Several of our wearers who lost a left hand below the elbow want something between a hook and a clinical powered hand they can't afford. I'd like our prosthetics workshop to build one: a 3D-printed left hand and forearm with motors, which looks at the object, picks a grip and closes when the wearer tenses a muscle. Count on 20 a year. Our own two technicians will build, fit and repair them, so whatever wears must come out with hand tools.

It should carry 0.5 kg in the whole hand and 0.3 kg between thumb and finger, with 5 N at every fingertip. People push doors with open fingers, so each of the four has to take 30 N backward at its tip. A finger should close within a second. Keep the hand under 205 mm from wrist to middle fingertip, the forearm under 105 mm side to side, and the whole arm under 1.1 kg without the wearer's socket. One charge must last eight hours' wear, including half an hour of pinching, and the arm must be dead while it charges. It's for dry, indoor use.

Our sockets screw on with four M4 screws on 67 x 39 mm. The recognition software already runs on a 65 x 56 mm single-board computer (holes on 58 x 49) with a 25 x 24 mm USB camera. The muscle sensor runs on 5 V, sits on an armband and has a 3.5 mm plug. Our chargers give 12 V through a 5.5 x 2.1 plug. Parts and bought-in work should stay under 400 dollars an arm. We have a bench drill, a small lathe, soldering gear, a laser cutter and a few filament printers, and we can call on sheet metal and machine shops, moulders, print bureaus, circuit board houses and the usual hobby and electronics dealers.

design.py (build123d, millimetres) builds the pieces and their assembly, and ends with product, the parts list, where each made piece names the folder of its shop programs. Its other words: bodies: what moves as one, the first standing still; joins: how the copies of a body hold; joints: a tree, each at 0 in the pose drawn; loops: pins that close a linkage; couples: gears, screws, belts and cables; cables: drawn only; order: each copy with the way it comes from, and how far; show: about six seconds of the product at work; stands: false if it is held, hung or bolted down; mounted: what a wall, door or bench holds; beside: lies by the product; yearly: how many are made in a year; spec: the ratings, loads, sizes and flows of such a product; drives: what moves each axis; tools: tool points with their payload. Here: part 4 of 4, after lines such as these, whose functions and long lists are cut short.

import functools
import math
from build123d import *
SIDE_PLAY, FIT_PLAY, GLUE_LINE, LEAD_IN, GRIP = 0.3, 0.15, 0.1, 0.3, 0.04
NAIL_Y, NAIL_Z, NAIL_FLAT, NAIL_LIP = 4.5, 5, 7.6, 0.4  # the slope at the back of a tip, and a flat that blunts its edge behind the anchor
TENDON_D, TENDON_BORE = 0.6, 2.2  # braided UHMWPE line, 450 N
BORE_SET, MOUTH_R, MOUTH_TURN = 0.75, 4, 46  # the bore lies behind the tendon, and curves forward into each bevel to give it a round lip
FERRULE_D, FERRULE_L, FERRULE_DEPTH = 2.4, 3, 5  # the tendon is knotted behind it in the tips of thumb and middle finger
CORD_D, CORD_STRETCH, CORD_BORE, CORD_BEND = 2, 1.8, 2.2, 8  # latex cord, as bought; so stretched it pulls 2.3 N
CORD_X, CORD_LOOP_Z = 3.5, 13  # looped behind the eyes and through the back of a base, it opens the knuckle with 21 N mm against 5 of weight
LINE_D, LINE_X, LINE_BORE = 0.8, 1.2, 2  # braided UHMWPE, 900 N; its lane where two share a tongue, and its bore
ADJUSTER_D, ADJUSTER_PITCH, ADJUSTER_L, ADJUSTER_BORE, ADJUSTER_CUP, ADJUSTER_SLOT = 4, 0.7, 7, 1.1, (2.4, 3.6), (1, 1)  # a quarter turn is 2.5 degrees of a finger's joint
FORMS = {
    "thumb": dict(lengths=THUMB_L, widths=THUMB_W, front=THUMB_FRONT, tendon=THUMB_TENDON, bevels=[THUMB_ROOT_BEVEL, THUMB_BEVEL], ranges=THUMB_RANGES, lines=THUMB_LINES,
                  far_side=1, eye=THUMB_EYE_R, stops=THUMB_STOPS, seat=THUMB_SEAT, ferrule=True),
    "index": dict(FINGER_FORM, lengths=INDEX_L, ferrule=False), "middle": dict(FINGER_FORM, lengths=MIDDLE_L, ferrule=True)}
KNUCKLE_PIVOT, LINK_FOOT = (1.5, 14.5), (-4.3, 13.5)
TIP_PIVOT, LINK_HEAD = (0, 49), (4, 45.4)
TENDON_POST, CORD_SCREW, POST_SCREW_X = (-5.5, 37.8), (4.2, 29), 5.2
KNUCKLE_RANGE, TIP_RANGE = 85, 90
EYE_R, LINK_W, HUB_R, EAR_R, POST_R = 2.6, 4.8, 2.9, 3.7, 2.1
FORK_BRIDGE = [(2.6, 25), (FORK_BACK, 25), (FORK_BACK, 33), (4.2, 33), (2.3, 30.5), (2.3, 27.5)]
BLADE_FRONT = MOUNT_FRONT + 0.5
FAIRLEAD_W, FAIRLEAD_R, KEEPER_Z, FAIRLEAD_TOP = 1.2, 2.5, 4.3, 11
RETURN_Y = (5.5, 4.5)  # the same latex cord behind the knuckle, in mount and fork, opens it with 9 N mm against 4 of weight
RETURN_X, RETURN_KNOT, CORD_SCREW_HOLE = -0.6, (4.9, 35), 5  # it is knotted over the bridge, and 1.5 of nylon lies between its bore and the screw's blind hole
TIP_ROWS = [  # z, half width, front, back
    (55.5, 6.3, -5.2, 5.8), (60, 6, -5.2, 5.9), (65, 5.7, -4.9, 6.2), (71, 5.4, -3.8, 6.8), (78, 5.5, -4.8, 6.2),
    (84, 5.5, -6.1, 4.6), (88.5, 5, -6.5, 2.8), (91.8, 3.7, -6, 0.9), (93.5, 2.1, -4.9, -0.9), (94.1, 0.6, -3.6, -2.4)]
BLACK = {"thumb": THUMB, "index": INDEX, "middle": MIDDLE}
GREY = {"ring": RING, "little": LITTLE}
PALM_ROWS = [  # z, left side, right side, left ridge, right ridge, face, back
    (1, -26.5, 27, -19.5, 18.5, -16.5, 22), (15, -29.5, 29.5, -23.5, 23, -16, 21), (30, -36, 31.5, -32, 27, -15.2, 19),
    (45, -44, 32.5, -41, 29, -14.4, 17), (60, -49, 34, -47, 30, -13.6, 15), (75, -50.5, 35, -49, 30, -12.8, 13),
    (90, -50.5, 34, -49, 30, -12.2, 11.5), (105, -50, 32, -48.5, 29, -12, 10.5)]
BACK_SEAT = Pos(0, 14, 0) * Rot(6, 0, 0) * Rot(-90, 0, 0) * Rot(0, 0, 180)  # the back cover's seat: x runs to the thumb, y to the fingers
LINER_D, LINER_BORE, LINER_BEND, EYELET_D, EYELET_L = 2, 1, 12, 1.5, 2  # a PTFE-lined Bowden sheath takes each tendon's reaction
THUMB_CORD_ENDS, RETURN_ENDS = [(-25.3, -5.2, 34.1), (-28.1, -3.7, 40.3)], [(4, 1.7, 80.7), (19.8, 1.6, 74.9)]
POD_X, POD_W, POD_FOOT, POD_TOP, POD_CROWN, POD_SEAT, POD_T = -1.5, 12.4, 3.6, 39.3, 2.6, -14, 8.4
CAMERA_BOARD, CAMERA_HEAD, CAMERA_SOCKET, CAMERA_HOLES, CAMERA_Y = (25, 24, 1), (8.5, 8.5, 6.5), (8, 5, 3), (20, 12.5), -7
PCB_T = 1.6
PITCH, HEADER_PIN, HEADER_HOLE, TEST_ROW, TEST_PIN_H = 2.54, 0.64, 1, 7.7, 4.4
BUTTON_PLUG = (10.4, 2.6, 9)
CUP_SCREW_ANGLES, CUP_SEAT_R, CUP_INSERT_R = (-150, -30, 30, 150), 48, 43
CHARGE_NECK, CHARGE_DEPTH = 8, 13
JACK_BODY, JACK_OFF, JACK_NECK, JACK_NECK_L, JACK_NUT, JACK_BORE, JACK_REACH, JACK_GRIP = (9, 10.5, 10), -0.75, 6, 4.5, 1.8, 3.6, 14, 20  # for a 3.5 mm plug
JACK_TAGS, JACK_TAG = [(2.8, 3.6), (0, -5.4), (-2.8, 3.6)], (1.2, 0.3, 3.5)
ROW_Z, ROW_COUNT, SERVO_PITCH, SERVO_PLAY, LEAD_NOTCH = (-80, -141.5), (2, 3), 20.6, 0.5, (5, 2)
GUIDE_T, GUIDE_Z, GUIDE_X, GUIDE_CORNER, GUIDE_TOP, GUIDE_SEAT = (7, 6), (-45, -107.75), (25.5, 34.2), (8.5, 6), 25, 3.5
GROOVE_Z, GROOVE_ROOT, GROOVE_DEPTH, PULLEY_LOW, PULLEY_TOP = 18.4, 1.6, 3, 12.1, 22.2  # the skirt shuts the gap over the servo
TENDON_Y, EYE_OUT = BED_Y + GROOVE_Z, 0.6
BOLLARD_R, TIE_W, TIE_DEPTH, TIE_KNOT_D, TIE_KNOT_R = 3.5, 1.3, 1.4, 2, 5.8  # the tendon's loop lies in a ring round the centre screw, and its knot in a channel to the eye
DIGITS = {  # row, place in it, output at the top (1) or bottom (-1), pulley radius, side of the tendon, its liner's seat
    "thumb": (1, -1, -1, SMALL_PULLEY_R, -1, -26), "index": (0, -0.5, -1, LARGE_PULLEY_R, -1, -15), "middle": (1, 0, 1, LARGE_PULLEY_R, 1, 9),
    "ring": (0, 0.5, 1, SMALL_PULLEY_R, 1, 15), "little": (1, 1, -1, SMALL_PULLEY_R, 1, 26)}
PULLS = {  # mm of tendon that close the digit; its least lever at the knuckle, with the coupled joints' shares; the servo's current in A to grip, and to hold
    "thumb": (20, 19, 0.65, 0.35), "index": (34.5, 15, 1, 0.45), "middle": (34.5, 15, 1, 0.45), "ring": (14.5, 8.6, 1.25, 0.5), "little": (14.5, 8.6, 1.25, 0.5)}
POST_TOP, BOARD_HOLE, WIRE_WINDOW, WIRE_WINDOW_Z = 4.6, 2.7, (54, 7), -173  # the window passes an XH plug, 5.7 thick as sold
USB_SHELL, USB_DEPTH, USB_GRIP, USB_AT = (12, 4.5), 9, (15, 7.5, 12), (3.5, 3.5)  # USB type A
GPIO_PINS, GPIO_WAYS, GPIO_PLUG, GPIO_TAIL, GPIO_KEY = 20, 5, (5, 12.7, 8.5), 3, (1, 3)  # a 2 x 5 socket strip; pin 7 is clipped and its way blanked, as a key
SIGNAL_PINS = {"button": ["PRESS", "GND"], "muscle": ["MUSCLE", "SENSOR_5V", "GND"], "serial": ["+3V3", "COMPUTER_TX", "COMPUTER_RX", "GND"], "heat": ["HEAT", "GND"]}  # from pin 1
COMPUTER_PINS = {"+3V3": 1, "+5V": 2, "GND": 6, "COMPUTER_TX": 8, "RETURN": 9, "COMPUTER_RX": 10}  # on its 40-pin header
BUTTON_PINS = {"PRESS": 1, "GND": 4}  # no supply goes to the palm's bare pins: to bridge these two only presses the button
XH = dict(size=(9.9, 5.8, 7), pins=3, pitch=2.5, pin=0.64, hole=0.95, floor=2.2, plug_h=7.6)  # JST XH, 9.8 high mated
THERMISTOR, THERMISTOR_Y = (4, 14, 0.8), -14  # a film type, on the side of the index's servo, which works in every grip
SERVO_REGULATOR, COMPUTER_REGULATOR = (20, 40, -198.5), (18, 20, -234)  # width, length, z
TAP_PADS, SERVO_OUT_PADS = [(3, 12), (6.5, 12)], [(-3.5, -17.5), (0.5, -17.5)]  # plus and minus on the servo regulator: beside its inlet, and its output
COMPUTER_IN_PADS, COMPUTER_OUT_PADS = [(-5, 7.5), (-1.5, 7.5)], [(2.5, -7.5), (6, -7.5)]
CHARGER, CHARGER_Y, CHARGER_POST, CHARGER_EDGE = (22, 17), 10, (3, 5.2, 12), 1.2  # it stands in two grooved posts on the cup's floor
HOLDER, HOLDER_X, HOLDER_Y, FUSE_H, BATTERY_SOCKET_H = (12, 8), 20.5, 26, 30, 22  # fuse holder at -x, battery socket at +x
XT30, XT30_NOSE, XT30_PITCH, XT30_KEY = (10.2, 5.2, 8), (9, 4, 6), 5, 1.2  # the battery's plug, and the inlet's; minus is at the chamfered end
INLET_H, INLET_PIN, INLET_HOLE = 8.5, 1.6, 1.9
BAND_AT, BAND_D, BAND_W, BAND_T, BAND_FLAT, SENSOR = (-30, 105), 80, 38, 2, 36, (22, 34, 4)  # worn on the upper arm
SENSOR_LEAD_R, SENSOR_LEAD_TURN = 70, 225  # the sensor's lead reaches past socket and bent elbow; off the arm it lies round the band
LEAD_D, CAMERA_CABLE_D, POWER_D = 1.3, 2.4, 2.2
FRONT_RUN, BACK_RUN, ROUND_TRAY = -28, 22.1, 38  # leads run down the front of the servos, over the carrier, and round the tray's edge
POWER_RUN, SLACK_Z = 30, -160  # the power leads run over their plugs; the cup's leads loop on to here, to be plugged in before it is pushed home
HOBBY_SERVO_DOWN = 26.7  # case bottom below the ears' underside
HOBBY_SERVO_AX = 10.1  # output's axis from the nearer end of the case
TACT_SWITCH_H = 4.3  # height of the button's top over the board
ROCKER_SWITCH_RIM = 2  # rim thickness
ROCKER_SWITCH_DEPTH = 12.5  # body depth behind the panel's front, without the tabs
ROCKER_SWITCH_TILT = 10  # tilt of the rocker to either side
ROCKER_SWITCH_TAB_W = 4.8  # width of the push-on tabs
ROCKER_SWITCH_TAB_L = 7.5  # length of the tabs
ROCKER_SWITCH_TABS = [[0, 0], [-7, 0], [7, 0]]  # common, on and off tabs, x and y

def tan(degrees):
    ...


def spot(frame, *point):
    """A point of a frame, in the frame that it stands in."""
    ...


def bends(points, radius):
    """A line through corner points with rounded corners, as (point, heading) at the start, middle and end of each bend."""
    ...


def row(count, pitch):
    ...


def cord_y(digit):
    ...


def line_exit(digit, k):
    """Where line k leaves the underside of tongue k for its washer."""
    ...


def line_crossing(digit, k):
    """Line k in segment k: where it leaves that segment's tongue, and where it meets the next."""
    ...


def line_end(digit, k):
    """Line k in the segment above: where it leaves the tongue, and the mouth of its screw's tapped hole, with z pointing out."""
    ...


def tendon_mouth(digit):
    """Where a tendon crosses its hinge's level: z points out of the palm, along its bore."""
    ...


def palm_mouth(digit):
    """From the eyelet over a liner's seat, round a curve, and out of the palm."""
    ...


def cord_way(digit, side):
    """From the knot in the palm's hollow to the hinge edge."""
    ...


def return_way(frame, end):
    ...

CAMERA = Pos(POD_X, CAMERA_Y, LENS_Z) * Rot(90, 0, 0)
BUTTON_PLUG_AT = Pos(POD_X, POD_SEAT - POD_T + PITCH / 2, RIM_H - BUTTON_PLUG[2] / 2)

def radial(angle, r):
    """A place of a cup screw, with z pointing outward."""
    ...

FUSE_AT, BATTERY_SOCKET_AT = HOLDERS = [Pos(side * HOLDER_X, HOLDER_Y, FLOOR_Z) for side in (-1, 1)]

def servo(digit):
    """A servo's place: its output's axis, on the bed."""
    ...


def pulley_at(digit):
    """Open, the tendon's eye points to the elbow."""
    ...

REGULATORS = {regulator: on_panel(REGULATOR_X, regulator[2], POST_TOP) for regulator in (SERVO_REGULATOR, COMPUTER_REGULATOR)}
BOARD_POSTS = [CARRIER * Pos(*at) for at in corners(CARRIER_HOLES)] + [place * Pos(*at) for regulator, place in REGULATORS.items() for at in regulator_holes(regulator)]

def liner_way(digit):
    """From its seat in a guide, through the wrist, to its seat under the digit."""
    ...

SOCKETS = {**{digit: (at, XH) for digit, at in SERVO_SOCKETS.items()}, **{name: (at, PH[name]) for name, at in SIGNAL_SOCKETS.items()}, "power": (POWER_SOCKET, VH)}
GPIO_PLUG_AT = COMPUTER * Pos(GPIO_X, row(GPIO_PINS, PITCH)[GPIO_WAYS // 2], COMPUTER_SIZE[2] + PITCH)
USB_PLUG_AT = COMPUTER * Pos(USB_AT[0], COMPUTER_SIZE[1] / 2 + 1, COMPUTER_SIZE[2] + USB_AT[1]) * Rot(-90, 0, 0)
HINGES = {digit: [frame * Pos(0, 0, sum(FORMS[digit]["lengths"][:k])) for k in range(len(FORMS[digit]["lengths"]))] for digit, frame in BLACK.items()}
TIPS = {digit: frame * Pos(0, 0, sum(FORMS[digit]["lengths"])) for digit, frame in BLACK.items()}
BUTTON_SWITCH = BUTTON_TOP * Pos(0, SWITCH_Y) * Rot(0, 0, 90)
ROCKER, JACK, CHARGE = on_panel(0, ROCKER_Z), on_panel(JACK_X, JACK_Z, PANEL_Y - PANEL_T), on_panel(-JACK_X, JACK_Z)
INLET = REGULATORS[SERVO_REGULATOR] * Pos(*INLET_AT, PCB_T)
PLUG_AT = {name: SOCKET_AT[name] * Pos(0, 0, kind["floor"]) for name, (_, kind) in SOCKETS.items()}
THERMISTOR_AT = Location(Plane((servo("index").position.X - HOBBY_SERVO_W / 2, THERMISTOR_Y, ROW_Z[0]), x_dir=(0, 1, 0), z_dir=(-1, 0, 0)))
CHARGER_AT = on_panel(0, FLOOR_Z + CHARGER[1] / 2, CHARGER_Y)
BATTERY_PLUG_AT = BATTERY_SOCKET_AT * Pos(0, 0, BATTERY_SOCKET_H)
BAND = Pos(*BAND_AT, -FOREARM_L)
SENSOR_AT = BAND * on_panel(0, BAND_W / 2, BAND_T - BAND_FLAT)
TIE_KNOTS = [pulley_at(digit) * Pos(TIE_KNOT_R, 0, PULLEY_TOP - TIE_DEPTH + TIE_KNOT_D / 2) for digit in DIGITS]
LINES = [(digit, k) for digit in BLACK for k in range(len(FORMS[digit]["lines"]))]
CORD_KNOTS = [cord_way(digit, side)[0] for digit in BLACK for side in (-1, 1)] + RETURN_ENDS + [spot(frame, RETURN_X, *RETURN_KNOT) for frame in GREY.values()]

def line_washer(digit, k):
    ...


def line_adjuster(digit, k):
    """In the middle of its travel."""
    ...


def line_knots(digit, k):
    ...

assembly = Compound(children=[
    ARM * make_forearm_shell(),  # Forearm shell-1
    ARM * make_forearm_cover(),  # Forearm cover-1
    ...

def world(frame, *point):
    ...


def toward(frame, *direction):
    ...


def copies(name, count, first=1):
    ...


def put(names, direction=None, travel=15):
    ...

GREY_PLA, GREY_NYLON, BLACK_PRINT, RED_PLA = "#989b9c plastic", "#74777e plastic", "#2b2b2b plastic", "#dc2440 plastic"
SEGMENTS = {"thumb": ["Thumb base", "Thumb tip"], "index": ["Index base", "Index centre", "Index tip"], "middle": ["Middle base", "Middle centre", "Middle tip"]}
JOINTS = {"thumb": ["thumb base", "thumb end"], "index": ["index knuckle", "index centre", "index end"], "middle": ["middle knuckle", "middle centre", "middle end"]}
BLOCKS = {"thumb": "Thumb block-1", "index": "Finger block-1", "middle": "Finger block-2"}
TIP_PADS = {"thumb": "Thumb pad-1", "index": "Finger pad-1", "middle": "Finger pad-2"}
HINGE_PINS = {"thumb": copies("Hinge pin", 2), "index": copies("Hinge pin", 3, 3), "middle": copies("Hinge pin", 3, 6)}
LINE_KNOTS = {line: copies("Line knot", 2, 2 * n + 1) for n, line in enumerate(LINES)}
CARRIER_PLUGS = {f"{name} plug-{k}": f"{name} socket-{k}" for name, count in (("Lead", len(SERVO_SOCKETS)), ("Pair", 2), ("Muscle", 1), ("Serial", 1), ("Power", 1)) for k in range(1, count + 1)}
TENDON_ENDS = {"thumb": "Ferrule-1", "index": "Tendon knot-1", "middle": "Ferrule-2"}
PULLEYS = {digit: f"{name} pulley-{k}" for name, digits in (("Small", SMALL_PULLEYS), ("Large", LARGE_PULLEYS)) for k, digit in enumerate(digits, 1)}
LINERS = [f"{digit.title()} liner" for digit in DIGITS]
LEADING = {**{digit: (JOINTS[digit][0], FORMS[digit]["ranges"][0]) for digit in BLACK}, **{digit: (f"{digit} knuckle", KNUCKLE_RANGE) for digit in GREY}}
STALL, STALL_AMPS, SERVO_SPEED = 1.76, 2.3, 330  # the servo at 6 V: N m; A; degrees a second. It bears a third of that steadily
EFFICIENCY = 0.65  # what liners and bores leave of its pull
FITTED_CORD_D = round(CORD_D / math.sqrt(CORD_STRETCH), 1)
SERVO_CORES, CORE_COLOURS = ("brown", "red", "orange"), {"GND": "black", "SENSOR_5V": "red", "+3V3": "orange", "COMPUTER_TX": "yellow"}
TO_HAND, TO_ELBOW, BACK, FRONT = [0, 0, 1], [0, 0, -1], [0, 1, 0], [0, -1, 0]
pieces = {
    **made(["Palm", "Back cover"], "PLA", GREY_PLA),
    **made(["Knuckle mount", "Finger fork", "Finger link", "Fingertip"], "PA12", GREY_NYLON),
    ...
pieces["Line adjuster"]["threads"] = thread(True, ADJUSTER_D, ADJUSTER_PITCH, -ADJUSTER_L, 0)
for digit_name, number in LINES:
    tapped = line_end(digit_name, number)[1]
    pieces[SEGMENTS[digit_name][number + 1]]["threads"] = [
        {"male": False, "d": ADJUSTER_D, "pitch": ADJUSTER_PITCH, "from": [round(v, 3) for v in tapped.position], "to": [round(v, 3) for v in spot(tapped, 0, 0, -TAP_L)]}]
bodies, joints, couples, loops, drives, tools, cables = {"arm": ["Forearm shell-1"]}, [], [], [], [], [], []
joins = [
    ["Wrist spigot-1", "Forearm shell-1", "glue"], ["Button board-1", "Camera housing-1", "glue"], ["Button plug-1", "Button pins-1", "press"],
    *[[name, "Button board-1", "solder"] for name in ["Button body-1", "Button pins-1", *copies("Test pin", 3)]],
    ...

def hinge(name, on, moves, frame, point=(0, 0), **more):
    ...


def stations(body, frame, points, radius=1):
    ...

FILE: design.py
def tendon(digit, in_digit):
    """From its loop round the pulley's bollard, through the eye, round the groove, and through guide, liner and palm."""
    in_row, _, _, radius, side, seat_x = DIGITS[digit]
    body, place, (x, _, z) = f"{digit} pulley", pulley_at(digit), servo(digit).position
    eye = Vector(seat_x, TENDON_Y, GUIDE_Z[in_row] - GUIDE_T[in_row])
    out, up = side * (seat_x - x), eye.Z - z
    wrap = 450 + math.degrees(math.asin(radius / math.hypot(out, up)) - math.atan2(out, up))
    lying, knot = PULLEY_TOP - TIE_DEPTH + TENDON_D / 2, [body, world(TIE_KNOTS[list(DIGITS).index(digit)])]
    loop = [place * Rot(0, 0, angle) * Pos(BOLLARD_R + TENDON_D / 2, 0, lying) for angle in range(45, 360, 90)]
    on_top = [[*knot, toward(place, -1, 0, 0)], *[[body, world(turn), toward(turn, 0, 1, 0)] for turn in loop], [*knot, toward(place, 1, 0, 0)],
              [body, world(place, radius + EYE_OUT, 0, lying - TENDON_D), toward(place, 0, 0, -1)], [body, world(place, radius + EYE_OUT, 0, GROOVE_Z + TENDON_D), toward(place, 0, 0, -1)]]
    turns = [place * Rot(0, 0, -side * angle) * Pos(radius, 0, GROOVE_Z + TENDON_D * (1 - angle / wrap) * 0.8) for angle in (15, 90, 180, 270, 360, wrap - 10, wrap)]
    in_groove = [[body if n < len(turns) else "arm", world(turn), toward(turn, 0, -side, 0)] for n, turn in enumerate(turns, 1)]
    to_guide = stations("arm", Pos(), [turns[-1].position, eye])[1:]
    in_mouth = [["arm", world(Pos(bends(palm_mouth(digit), MOUTH_R)[2][0])), toward(tendon_mouth(digit), 0, 0, 1)]]
    through = on_top + in_groove + to_guide + stations("arm", Pos(), liner_way(digit), LINER_BEND) + in_mouth + in_digit
    # The index has a white line; the others take the colour of their digit
    cables.append({"d": TENDON_D, "finish": "white plastic" if digit == "index" else BLACK_PRINT if digit in BLACK else GREY_NYLON, "through": through})


def coupling_line(number, digit, k):
    """Knotted under hinge k, it is paid out from under that tongue as the joint bends, and taken up by the back of the next.
    It is strung with the digit bent and its screw turned in, and bedded at 200 N; the screw is then backed out until the joints straighten together."""
    below, crossed, above = (["arm"] + JOINTS[digit])[k:k + 3]
    here, next_hinge, (first, last) = HINGES[digit][k], HINGES[digit][k + 1], line_knots(digit, k)
    leaves, enters = spot(next_hinge, *line_end(digit, k)[0]), spot(line_adjuster(digit, k), 0, 0, -ADJUSTER_L)
    through = (stations(below, Pos(), [first, spot(here, *line_exit(digit, k)[0])]) + stations(crossed, here, line_crossing(digit, k))
               + stations(above, Pos(), [leaves, enters])[:1] + stations(above, Pos(), [enters, last]))
    cables.append({"d": LINE_D, "finish": BLACK_PRINT, "through": through})
    couples.append({"follows": above, "drive": JOINTS[digit][0], "ratio": math.prod(pays / takes for (_, pays), (_, takes) in FORMS[digit]["lines"][:k + 1]), "cable": True})
    for body, knot, seat in zip((below, above), LINE_KNOTS[digit, k], (f"Line washer-{number}", f"Line adjuster-{number}")):
        bodies[body] += [knot, seat]
    joins.append([f"Line washer-{number}", ([BLOCKS[digit]] + [f"{name}-1" for name in SEGMENTS[digit]])[k], "glue"])


def black_digit(k, digit):
    """The tendon closes all the joints and keeps the coupling lines taut; the elastic opens the knuckle, and the lines draw the other joints open with it."""
    form, frame, names = FORMS[digit], BLACK[digit], JOINTS[digit]
    segments, pins, y = [f"{name}-1" for name in SEGMENTS[digit]], HINGE_PINS[digit], form["tendon"]
    for n, (name, on, below) in enumerate(zip(names, ["arm"] + names, [BLOCKS[digit]] + segments)):
        bodies[name] = [segments[n]] + (pins[n + 1:n + 2] or [f"Anchor cap-{k}", TENDON_ENDS[digit], TIP_PADS[digit]])
        hinge(name, on, name, HINGES[digit][n], range=[0, form["ranges"][n]])
        joins.append([pins[n], below, "glue"])
    joins.append([f"Anchor cap-{k}", segments[-1], "glue"])
    joins.append([TIP_PADS[digit], segments[-1], "glue"])
    for n in range(len(form["lines"])):
        coupling_line(LINES.index((digit, n)) + 1, digit, n)
    faces = [y * tan(bevel) for bevel in form["bevels"]] + [FERRULE_DEPTH - FERRULE_L if form["ferrule"] else 0]
    spans = zip(names, HINGES[digit], form["lengths"], faces, faces[1:])
    tendon(digit, [station for body, place, length, low, high in spans for station in stations(body, place, [(0, -y, low), (0, -y, length - high)])])
    behind = cord_y(digit)
    up, down = [cord_way(digit, side)[:-1] + [spot(frame, side * CORD_X, behind, -CORD_D)] for side in (-1, 1)]
    loop = [(-CORD_X, behind, CORD_D), (-CORD_X, behind, CORD_LOOP_Z + CORD_X), (CORD_X, behind, CORD_LOOP_Z + CORD_X), (CORD_X, behind, CORD_D)]
    through = stations("arm", Pos(), up, CORD_BEND) + stations(names[0], frame, loop, CORD_X - FIT_PLAY) + stations("arm", Pos(), down[::-1], CORD_BEND)
    cables.append({"d": FITTED_CORD_D, "finish": "black rubber", "through": through})
    tools.append({"on": segments[-1], "at": world(TIPS[digit], 0, -y, -NAIL_Z), "payload_kg": 0.3})


def grey_finger(k, digit):
    """The tendon, led through the mount and tied round its post, pulls the fork; the links curl the tip, and one elastic cord opens both."""
    frame = GREY[digit]
    links, pins = copies("Finger link", 2, 2 * k - 1), copies("Link pin", 2, 2 * k - 1)
    bodies[f"{digit} fork"] = [f"{name}-{k}" for name in ("Finger fork", "Tip pin", "Knuckle screw", "Knuckle nut", "Post screw", "Cord screw")] + [f"Cord knot-{len(CORD_KNOTS) - len(GREY) + k}"]
    bodies[f"{digit} tip"], bodies[f"{digit} links"] = [f"Fingertip-{k}"], links + pins
    hinge(f"{digit} knuckle", "arm", f"{digit} fork", frame, KNUCKLE_PIVOT, range=[0, KNUCKLE_RANGE])
    hinge(f"{digit} centre", f"{digit} fork", f"{digit} tip", frame, TIP_PIVOT, range=[0, TIP_RANGE])
    hinge(f"{digit} link", "arm", f"{digit} links", frame, LINK_FOOT)
    loops.append({"between": [f"{digit} links", f"{digit} tip"], "at": world(frame, 0, *LINK_HEAD), "axis": toward(frame, 1, 0, 0)})
    joins.extend([[f"Knuckle mount-{k}", "Palm-1", "glue"], [f"Tip pin-{k}", f"Finger fork-{k}", "glue"], *[[pin, name, "glue"] for pin in pins for name in links]])
    (y, z), r = TENDON_POST, POST_R + TENDON_D / 2
    lips = [(BLADE_FRONT + FAIRLEAD_R + TENDON_D / 2, KEEPER_Z), (BLADE_FRONT - TENDON_D / 2, FAIRLEAD_TOP)]
    in_mount = [["arm", world(frame, 0, *lip), toward(frame, 0, 0, 1)] for lip in lips]
    round_post = [[f"{digit} fork", world(frame, 0, y + dy * r, z + dz * r), toward(frame, 0, dz, -dy)] for dy, dz in ((-1, 0), (0, 1), (1, 0))]
    tendon(digit, in_mount + round_post)
    in_bridge = stations(f"{digit} fork", frame, [(RETURN_X, RETURN_Y[1], FORK_BRIDGE[0][1]), (RETURN_X, RETURN_Y[1], RETURN_KNOT[1])])
    behind_blade = [["arm", world(frame, 0, RETURN_Y[0], KNUCKLE_PIVOT[1]), toward(frame, 0, 0, 1)]]
    cables.append({"d": FITTED_CORD_D, "finish": "grey rubber", "through": stations("arm", Pos(), return_way(frame, RETURN_ENDS[k - 1]), CORD_BEND) + behind_blade + in_bridge})
    tools.append({"on": f"Fingertip-{k}", "at": world(frame, 0, TIP_ROWS[6][2], TIP_ROWS[6][0]), "payload_kg": 0.3})


def servo_drive(k, digit):
    # A servo turns through 270 degrees: closing takes 210 at most, and the rest takes up the tendon's stretch. Its hinge is given no range
    (_, _, _, radius, side, _), (travel, lever, grips, holds) = DIGITS[digit], PULLS[digit]
    leading, ratio = LEADING[digit][0], round(math.degrees(travel / radius) / LEADING[digit][1], 2)
    bodies[f"{digit} pulley"] = [PULLEYS[digit], *[f"{name}-{k}" for name in ("Servo output", "Servo horn", "Pulley screw", "Pulley washer", "Pulley knot")]]
    joints.append({"name": f"{digit} servo", "type": "hinge", "on": "arm", "moves": f"{digit} pulley", "at": world(servo(digit)), "axis": [0, side, 0]})
    couples.append({"follows": f"{digit} servo", "drive": leading, "ratio": ratio, "cable": True})
    joins.append([f"Servo horn-{k}", f"Servo output-{k}", "press"])
    per_amp = STALL / STALL_AMPS * lever / radius  # at the knuckle, where the tendon's lever is least
    # It grips against the liner's friction, and then holds with it; steadily it is rated at what the holding current gives with no friction either way
    drives.append({"joint": leading, "by": [f"Servo case-{k}", f"Servo output-{k}"], "rated": round(per_amp * holds, 2), "peak": round(per_amp * grips * EFFICIENCY, 2), "speed": round(SERVO_SPEED / ratio)})


for describe, digits in ((black_digit, BLACK), (grey_finger, GREY), (servo_drive, DIGITS)):
    for number, digit_name in enumerate(digits, 1):
        describe(number, digit_name)
tools.append({"on": "Palm-1", "at": world(Pos(), 0, PALM_ROWS[4][5], PALM_ROWS[4][0]), "payload_kg": 0.5})
bodies |= {"button": ["Button-1"], "rocker": ["Rocker-1"]}
joints += [
    {"name": "button", "type": "slide", "on": "arm", "moves": "button", "at": world(BUTTON_SWITCH, 0, 0, TACT_SWITCH_H), "axis": BACK, "range": [0, 0.25]},
    {"name": "power", "type": "hinge", "on": "arm", "moves": "rocker", "at": world(ROCKER, 0, 0, ROCKER_SWITCH_RIM / 2), "axis": TO_HAND, "range": [0, 2 * ROCKER_SWITCH_TILT],
     "holds_by": ["Rocker-1", "Power switch-1"]},
]


def lead(d, finish, *points):
    cables.append({"d": d, "finish": finish, "through": stations("arm", Pos(), points, 3 * d + 0.05)})


def three_cores(colours, start, start_step, *points):
    """A flat lead from three terminals in a row to a plug on the carrier."""
    for k, colour in zip((-1, 0, 1), colours):
        beside = [Vector(point) + Vector(1, 1, 1) * k * LEAD_D * 0.7 for point in points[:-1]]
        lead(LEAD_D, f"{colour} plastic", start + Vector(start_step) * k, *beside, points[-1] + (k * XH["pitch"], 0, 0))


def plug_top(name, pin=None):
    """Where a core enters a plug on the carrier, by the pin's number; without one, the plug's middle."""
    kind = SOCKETS[name][1]
    return spot(PLUG_AT[name], row(kind["pins"], kind["pitch"])[pin - 1] if pin else 0, 0, kind["plug_h"])


def signal_cores(name, starts, *points):
    """Loose cores from their terminals, by net, side by side to that net's pin of a signal plug."""
    middle = plug_top(name)
    for net, start in starts.items():
        end = plug_top(name, SIGNAL_PINS[name].index(net) + 1)
        aside = end - middle
        lead(LEAD_D, f"{CORE_COLOURS.get(net, 'white')} plastic", *start, *[Vector(point) + aside for point in points], end)


def level(point, y):
    return Vector(point.X, y, point.Z)


def through_window(x, end, y=FRONT_RUN):
    """From the front of the bed through its wire window, and over the carrier into a plug."""
    points = [(x, y, WIRE_WINDOW_Z), (x, BACK_RUN, WIRE_WINDOW_Z), (x, BACK_RUN, end.Z), level(end, BACK_RUN), end]
    return points if abs(x - end.X) > 1 else points[:2] + points[3:]


def pads(regulator, places):
    return [spot(REGULATORS[regulator], *at, PCB_T) for at in places]


def signal_leads():
    for digit, window_x in {"thumb": -12.1, "index": -15, "middle": 15, "ring": 18, "little": SERVO_PITCH}.items():
        start, clear = [spot(servo(digit), HOBBY_SERVO_AX + out, 0, 4 - HOBBY_SERVO_DOWN) for out in (-1.5, 6)]
        end = plug_top(digit)
        if digit == "little":
            way_down = through_window(window_x, end, start.Y)
        elif digit == "thumb":  # it keeps clear of the inlet's plug
            way_down = [(start.X, start.Y, WIRE_WINDOW_Z), *through_window(window_x, end, -8)]
        else:
            way_down = [clear, level(clear, FRONT_RUN), (window_x, FRONT_RUN, clear.Z - 45), *through_window(window_x, end)]
        three_cores(SERVO_CORES, start, (LEAD_D, 0, 0), *way_down)

    end, ways = plug_top("button"), {net: spot(BUTTON_PLUG_AT, row(4, PITCH)[pin - 1], 0, -BUTTON_PLUG[2] / 2) for net, pin in BUTTON_PINS.items()}
    signal_cores("button", {net: [start, start - (0, 0, 25)] for net, start in ways.items()}, (3, FRONT_RUN, -55), (3, FRONT_RUN - 3, -85), (end.X, FRONT_RUN, -163), *through_window(end.X, end, -15)[:-1])
    tails = {net: spot(THERMISTOR_AT, x, THERMISTOR[1] / 2, THERMISTOR[2]) for net, x in zip(SIGNAL_PINS["heat"], row(2, THERMISTOR[0] / 2))}
    end = plug_top("heat")
    signal_cores("heat", {net: [start, start + (-0.3, 0, -10)] for net, start in tails.items()}, (-21.5, -26.5, -111), (-8, FRONT_RUN + 2, -135), (12.7, FRONT_RUN + 2, -155),
                 (12.7, FRONT_RUN + 2, WIRE_WINDOW_Z + 2), (12.7, 8, WIRE_WINDOW_Z + 2), (end.X - 0.5, BACK_RUN - 3, -177), level(end, BACK_RUN - 3))
    start, end = spot(CAMERA, 0, 2 - CAMERA_BOARD[1] / 2, -CAMERA_BOARD[2] - 2.3), spot(USB_PLUG_AT, 0, -USB_GRIP[1] / 2, USB_GRIP[2] / 2)
    lead(CAMERA_CABLE_D, "black rubber", start, start - (0, 0, 10), (POD_X, -4, 4), (POD_X, -4, -18), (-4, FRONT_RUN, -52), (-4, FRONT_RUN - 3, -150), level(end, FRONT_RUN - 3), end)
    for pin, (net, (x, y)) in enumerate(zip(SIGNAL_PINS["muscle"], JACK_TAGS[::-1]), 1):
        start, end = spot(JACK, x, y, 0.8 - JACK_BODY[2] - JACK_TAG[2]), plug_top("muscle", pin)
        loop_x, high = end.X + 9, BACK_RUN + 4 + 1.5 * pin
        lead(LEAD_D, f"{CORE_COLOURS.get(net, 'white')} plastic", start, (start.X, start.Y, start.Z + 7), (loop_x, high, -195), (loop_x, high, SLACK_Z), (end.X, high, SLACK_Z), level(end, high), end)
    start, end = spot(JACK, 0, 0, JACK_NECK_L + JACK_GRIP), spot(SENSOR_AT, 0, SENSOR[1] / 2, SENSOR[2] / 2)
    round_band = [spot(BAND * Rot(0, 0, angle), SENSOR_LEAD_R, 0, CAMERA_CABLE_D / 2) for angle in range(0, SENSOR_LEAD_TURN + 1, 15)]
    lead(CAMERA_CABLE_D, "black rubber", start, start + (0, 9, 0), *round_band, end + (0, 0, 27), end)


def header_tail(net):
    """A tail of the computer's plug; the even pins are in its outer row."""
    way_number, outer = divmod(COMPUTER_PINS[net] - 1, 2)
    return spot(GPIO_PLUG_AT, (0.5 - outer) * PITCH, row(GPIO_WAYS, PITCH)[way_number], GPIO_PLUG[2] + GPIO_TAIL - LEAD_D / 2)


def power_leads():
    for pin, net in enumerate(SIGNAL_PINS["serial"], 1):
        start, end, step = header_tail(net), plug_top("serial", pin), pin * LEAD_D
        aside = (-30.5, start.Y, start.Z) if COMPUTER_PINS[net] % 2 == 0 else (-30.5, start.Y - 1.5, start.Z + PITCH)
        lead(LEAD_D, f"{CORE_COLOURS.get(net, 'white')} plastic", start, aside, (-ROUND_TRAY, -11, aside[2]), (-ROUND_TRAY, 12, aside[2] + 10), (-26, 14 + step, -203), (-14, BACK_RUN + 1 + step, -191),
             level(end, BACK_RUN + 1 + step), end)
    for k, colour in enumerate(("red plastic", "black plastic")):
        # 6 V from the servo regulator's output to the carrier
        start, end, high = pads(SERVO_REGULATOR, SERVO_OUT_PADS)[k], plug_top("power", k + 1), POWER_RUN + 2.5 * k
        lead(POWER_D, colour, start, level(start, 14), (start.X + 1, high, -199 + 3 * k), level(end, high), end)
        # 7.4 V from beside the inlet to the computer regulator's input
        start, end = pads(SERVO_REGULATOR, TAP_PADS)[k], pads(COMPUTER_REGULATOR, COMPUTER_IN_PADS)[k]
        lead(LEAD_D, colour, start, level(start, 14.5), (start.X - 2, 14.5, -219), level(end, 14.5 - 2 * k), end)
        # 5 V from that regulator's output to the computer's header
        start, end = pads(COMPUTER_REGULATOR, COMPUTER_OUT_PADS)[k], header_tail(("+5V", "RETURN")[k])
        lead(LEAD_D, colour, start, level(start, 12.5 + k), (-ROUND_TRAY - k, 9, -236 + 3 * k), (-ROUND_TRAY - k, -11, end.Z + 2 * k), (-30.5, end.Y, end.Z + 2 * k), end)

def cup_leads():
    """All that is wired in the elbow cup leaves it by two plugs, the inlet's and the muscle sensor's."""
    common, on, off = [spot(ROCKER, x, ROCKER_SWITCH_TAB_W / 2, 1.5 - ROCKER_SWITCH_DEPTH - ROCKER_SWITCH_TAB_L) for x, _ in ROCKER_SWITCH_TABS]
    fuse_out, fuse_in = [spot(FUSE_AT, x, 0, FUSE_H) for x in row(2, HOLDER[0] / 2)]
    minus, plus = [spot(BATTERY_SOCKET_AT, -HOLDER[0] / 2, y, BATTERY_SOCKET_H - 4) for y in row(2, XT30_PITCH)]
    inlet_plus, inlet_minus = [spot(INLET, x, 0, INLET_H + XT30[2]) for x in row(2, XT30_PITCH)[::-1]]
    for x, z, colour in zip(row(2, XT30_PITCH), (-195, -199), ("black plastic", "red plastic")):
        end = spot(BATTERY_PLUG_AT, x, 0, XT30[2])
        lead(POWER_D, colour, (17, -21.4, z), (31, -21.4, z), (ROUND_TRAY, -10, z), (ROUND_TRAY, 10, z), (end.X, end.Y, z - 4), end)
    lead(POWER_D, "red plastic", plus, (0, plus.Y, plus.Z), (0, 30, -208), (fuse_in.X, 28, -208), fuse_in)
    lead(POWER_D, "red plastic", fuse_out, (fuse_out.X, fuse_out.Y, -205), (common.X, common.Y, -205), common)
    for k, (colour, start, end) in enumerate((("black plastic", [minus, (3.5, minus.Y, minus.Z), (3.5, minus.Y, -214)], inlet_minus), ("red plastic", [on, (on.X, on.Y, -212)], inlet_plus))):
        x, top = 3 * k - 2, SLACK_Z + 3 * k
        lead(POWER_D, colour, *start, (x, 35, -196), (x, 35, top), (end.X, POWER_RUN, top), level(end, POWER_RUN), end)
    # The charging socket feeds only the charger, whose output goes to the switch's off tab and the battery's minus
    tip, sleeve = [spot(CHARGE, x, 0, -CHARGE_DEPTH) for x in (2, -2)]
    in_plus, in_minus, out_plus, out_minus = [spot(CHARGER_AT, x, CHARGER[1] / 2, PCB_T / 2) for x in (9, 6, 0, -3)]
    for colour, start, end in (("red plastic", tip, in_plus), ("black plastic", sleeve, in_minus)):
        lead(LEAD_D, colour, start, (end.X, end.Y, start.Z), end)
    lead(LEAD_D, "red plastic", out_plus, out_plus + (0, 0, 5.5), (off.X, off.Y - 1, out_plus.Z + 5.5), off)
    lead(LEAD_D, "black plastic", out_minus, out_minus + (0, 0, 7.5), (minus.X - 5, minus.Y, minus.Z + 2.5), minus + (0, 0, 2.5))


def assembly_order():
    hand = [put("Palm-1"), put(copies("Wrist insert", 3), TO_ELBOW), put("Camera housing-1", FRONT), put(copies("Housing screw", 2), BACK, 35),
            put("Camera-1", BACK, 40), put(copies("Camera screw", 4), BACK, 30),
            {"group": "button board", "steps": [put("Button board-1"), put(["Button body-1", "Button-1"], FRONT), put(["Test header-1", *copies("Test pin", 3)], FRONT), put("Button pins-1", BACK)]},
            {"put": ["@button board"], "path": [[0, 0, 3.8], [0, -20, 0]]}]
    for k, (digit, frame) in enumerate(BLACK.items(), 1):
        up, far_side = toward(frame, 0, 0, 1), toward(frame, FORMS[digit]["far_side"], 0, 0)
        pinned = [step for name, pin in zip(SEGMENTS[digit], HINGE_PINS[digit]) for step in (put(f"{name}-1", up), put(pin, far_side))]
        lines = [(n, line) for n, line in enumerate(LINES, 1) if line[0] == digit]
        seats = [step for n, line in lines for step in (put(f"Line washer-{n}", toward(line_washer(*line), 0, 0, 1)), put(f"Line adjuster-{n}", toward(line_adjuster(*line), 0, 0, 1), 25))]
        knots = [knot for _, line in lines for knot in LINE_KNOTS[line]]
        hand += [{"group": f"{digit} digit", "steps": [put(BLOCKS[digit]), *pinned, *seats, {"put": knots, "in_place": "tied"}, put(f"Anchor cap-{k}", up), put(TIP_PADS[digit], up)]},
                 put(f"@{digit} digit", up, 20), put(f"Block screw-{k}", toward(frame, 0, 1, 0), 30)]
    for k, (digit, frame) in enumerate(GREY.items(), 1):
        up, right, left = toward(frame, 0, 0, 1), toward(frame, 1, 0, 0), toward(frame, -1, 0, 0)
        threading = [[round(v, 2) for v in spot(frame, 0, *move) - frame.position] for move in ((3.1, 11), (0.6, 7), (6, 32))]  # the links pass between lip and bridge
        hand += [
            {"group": f"{digit} linkage", "steps": [put(f"Fingertip-{k}"), put(f"Finger link-{2 * k - 1}", right), put(f"Finger link-{2 * k}", left), put(f"Link pin-{2 * k}", right)]},
            {"group": f"{digit} finger", "steps": [
                put(f"Finger fork-{k}"), put(f"Post screw-{k}", right), {"put": [f"@{digit} linkage"], "path": threading}, put(f"Tip pin-{k}", left),
                put(f"Knuckle mount-{k}", toward(frame, 0, 0, -1), 30), put(f"Link pin-{2 * k - 1}", right), put(f"Knuckle nut-{k}", left),
                put(f"Knuckle screw-{k}", right, 20), put(f"Cord screw-{k}", right)]},
            put(f"@{digit} finger", up)]
    drive = [put("Servo bed-1"), *[put(f"Cover insert-{k}", [side, 0, 0]) for k, side in enumerate((-1, 1, -1, 1), 1)],
             *[put([f"Servo case-{k}", f"Servo output-{k}"], BACK, 55) for k in range(1, 6)],
             put(copies("Servo screw", 20), BACK, 35), put("Thermistor-1", [-1, 0, 0]),
             {"group": "carrier", "steps": [put("Carrier board-1"), put(["Microcontroller-1", *CARRIER_PLUGS.values()], BACK)]},
             {"group": "regulator", "steps": [put("Servo regulator-1"), put("Inlet socket-1", BACK)]},
             put("@carrier", BACK), put("@regulator", BACK), put("Computer regulator-1", BACK), put(copies("Board screw", len(BOARD_POSTS)), BACK), put("Power plug-1", BACK),
             put(copies("Spacer", 4), FRONT), {"group": "computer", "steps": [put("Computer-1"), put("USB plug-1", TO_HAND), put("Header plug-1", FRONT)]},
             put("@computer", FRONT), put(copies("Computer screw", 4), FRONT)]
    outward = [toward(radial(angle, 0), 0, 0, 1) for angle in CUP_SCREW_ANGLES]
    elbow = [put("Elbow cup-1"), *[put(f"Cup insert-{k}", direction) for k, direction in enumerate(outward, 1)], put(copies("Socket insert", 4), TO_ELBOW),
             put(["Power switch-1", "Rocker-1"], BACK, 25), put("Charge socket-1", BACK), put("Charge nut-1", FRONT),
             put("Sensor jack-1", FRONT), put("Jack nut-1", BACK),
             *[{"put": [name], "path": [[0, 0, 14], [0, -12, 0], [0, 0, 68]]} for name in ("Fuse holder-1", "Battery socket-1")], put(copies("Holder screw", 2), TO_HAND, 80),
             put("Charger-1", TO_HAND, 80), put("Battery-1", TO_HAND, 80), {"group": "strap", "steps": [put("Battery strap-1"), put("Battery pad-1", TO_ELBOW)]},
             put("@strap", TO_HAND), put(copies("Strap screw", 2), TO_HAND), put("Battery plug-1", TO_HAND, 65)]
    return [
        put("Forearm shell-1"), put(copies("Bed insert", 4), BACK), put("Wrist spigot-1", TO_ELBOW, 50),
        {"group": "hand", "steps": hand}, put("@hand", TO_HAND), put(copies("Wrist screw", 3), TO_ELBOW, 45), put("Button plug-1", TO_ELBOW),
        {"group": "drive", "steps": drive}, put("@drive", BACK, 70), put(copies("Bed screw", 4), BACK),
        *[{"put": [f"{name}-1"], "in_place": "threaded"} for name in LINERS],
        *[put(TENDON_ENDS[digit], toward(TIPS[digit], 0, 0, 1)) for digit in ("thumb", "middle")],
        {"put": ["Tendon knot-1", *copies("Cord knot", len(CORD_KNOTS))], "in_place": "tied"},
        put(copies("Servo horn", 5), BACK), put(list(PULLEYS.values()), BACK), {"put": copies("Pulley knot", 5), "in_place": "tied"}, put(copies("Pulley washer", 5), BACK), put(copies("Pulley screw", 5), BACK),
        put("Back cover-1", toward(BACK_SEAT, 0, 0, 1)), put(copies("Back screw", 4), toward(BACK_SEAT, 0, 0, 1)),
        {"group": "elbow", "steps": elbow}, put([plug for plug in CARRIER_PLUGS if plug != "Power plug-1"], BACK), put("Inlet plug-1", BACK),
        put("@elbow", TO_ELBOW, 80), put("Forearm cover-1", BACK, 50),
        *[put(f"Cup screw-{k}", direction) for k, direction in enumerate(outward, 1)],
        *[put(f"Cover screw-{k}", [side, 0, 0]) for k, side in enumerate((-1, 1, -1, 1), 1)],
        {"group": "band", "steps": [put("Armband-1"), put("Muscle sensor-1", BACK)]}, put("@band", TO_HAND, 50), put("Sensor plug-1", BACK),
    ]


def grip(*angles):
    return {LEADING[digit][0]: angle for digit, angle in zip(DIGITS, angles)}


signal_leads()
power_leads()
cup_leads()
product = {
    "name": "Printed prosthetic hand and forearm",
    "yearly": 20,
    "pieces": pieces, "bodies": bodies, "joins": joins, "joints": joints, "loops": loops, "couples": couples,
    "drives": drives, "tools": tools, "order": assembly_order(),
    # Rails:  7.4 V, 10 A from the battery, through its plug, the 10 A fuse and the power switch, which stops every drive, to the servo regulator's XT30 inlet (16 AWG),
    #         and from there to the computer regulator's input (22 AWG). With every servo at its limit it carries 5.7 A at 6.8 V.
    #         6 V, 10 A from the servo regulator to the carrier's VH socket (16 AWG), and through the carrier's rail switch to each servo's XH plug (22 AWG); 5.2 A at the limits.
    #         5 V, 3 A from the computer's regulator to its header; the camera takes 0.12 A from the computer's USB socket.
    #         5 V, 0.25 A from the carrier's linear regulator to the microcontroller and the trip circuit, and through a 50 mA resettable fuse to the muscle sensor.
    # Each servo holds its own driver and potentiometer, and takes its pulse from the microcontroller (D3 to D6, D8). There are no brakes or fans.
    # Its current is read across a shunt, amplified to 1 V an ampere and smoothed over 22 ms (A1 to A5): 5 mA a count. The servos are ramped in one after another,
    # and each is stopped at its gripping current, which gives a straight finger 5 N at its tip and the thumb 10 N. After half a second it is eased to its holding current.
    # The liner's friction now helps, so that the 5 N stay and a straight tip gives way at 5.7 to 6.4 N. That takes 2.1 to 3 W a servo: 7 W in the whole arm for a pinch, 16 W with all five.
    # The microcontroller sums each servo's heat from its current, checks the sum against the thermistor (A0), and eases the grip at 50 C.
    # Without any program, comparators latch the servos' rail off at 1.2 A in a black digit, 1.5 A in a grey one, or 60 C; it stays off until D7 arms it again.
    # The button goes to D2 and the muscle sensor through the jack to A7, which is pulled low while the band is unplugged. The computer's TXD goes to D0 and its RXD to D1, each through a level shifter.
    # Between grips the computer idles and the arm takes 1.7 W.
    # The switch gives the fused battery either to the arm or to the charger, so the arm is dead while it charges. The charger's diode keeps the socket (12 V, 1 A) dead.
    "cables": cables,
    "show": [
        {"move": {"power": 2 * ROCKER_SWITCH_TILT, "button": 0.25}, "seconds": 0.3},
        {"move": {**grip(20, 50, 14, 8, 6), "button": 0}, "seconds": 1.1},
        {"move": grip(0, 0, 0, 0, 0), "seconds": 1},
        {"move": grip(6, 28, 34, 38, 40), "seconds": 0.8},
        {"move": grip(28, 47, 60, 68, 70), "seconds": 1.3},
        {"move": grip(0, 0, 0, 0, 0), "seconds": 1.5},
    ],
    "stands": False, "mounted": ["Elbow cup-1"], "beside": ["Armband-1", "Muscle sensor-1"],
    "spec": {
        "grams": 900,
        "volts": 7.4,
        # The grip's 5 N on every tip; an open finger also takes a push at a door
        "loads": [{"on": tool["on"], "at": tool["at"], "newtons": 5, "way": BACK} for tool in tools]
                 + [{"on": tool["on"], "at": tool["at"], "newtons": 30, "way": BACK} for tool in tools[1:5]],
    },
}
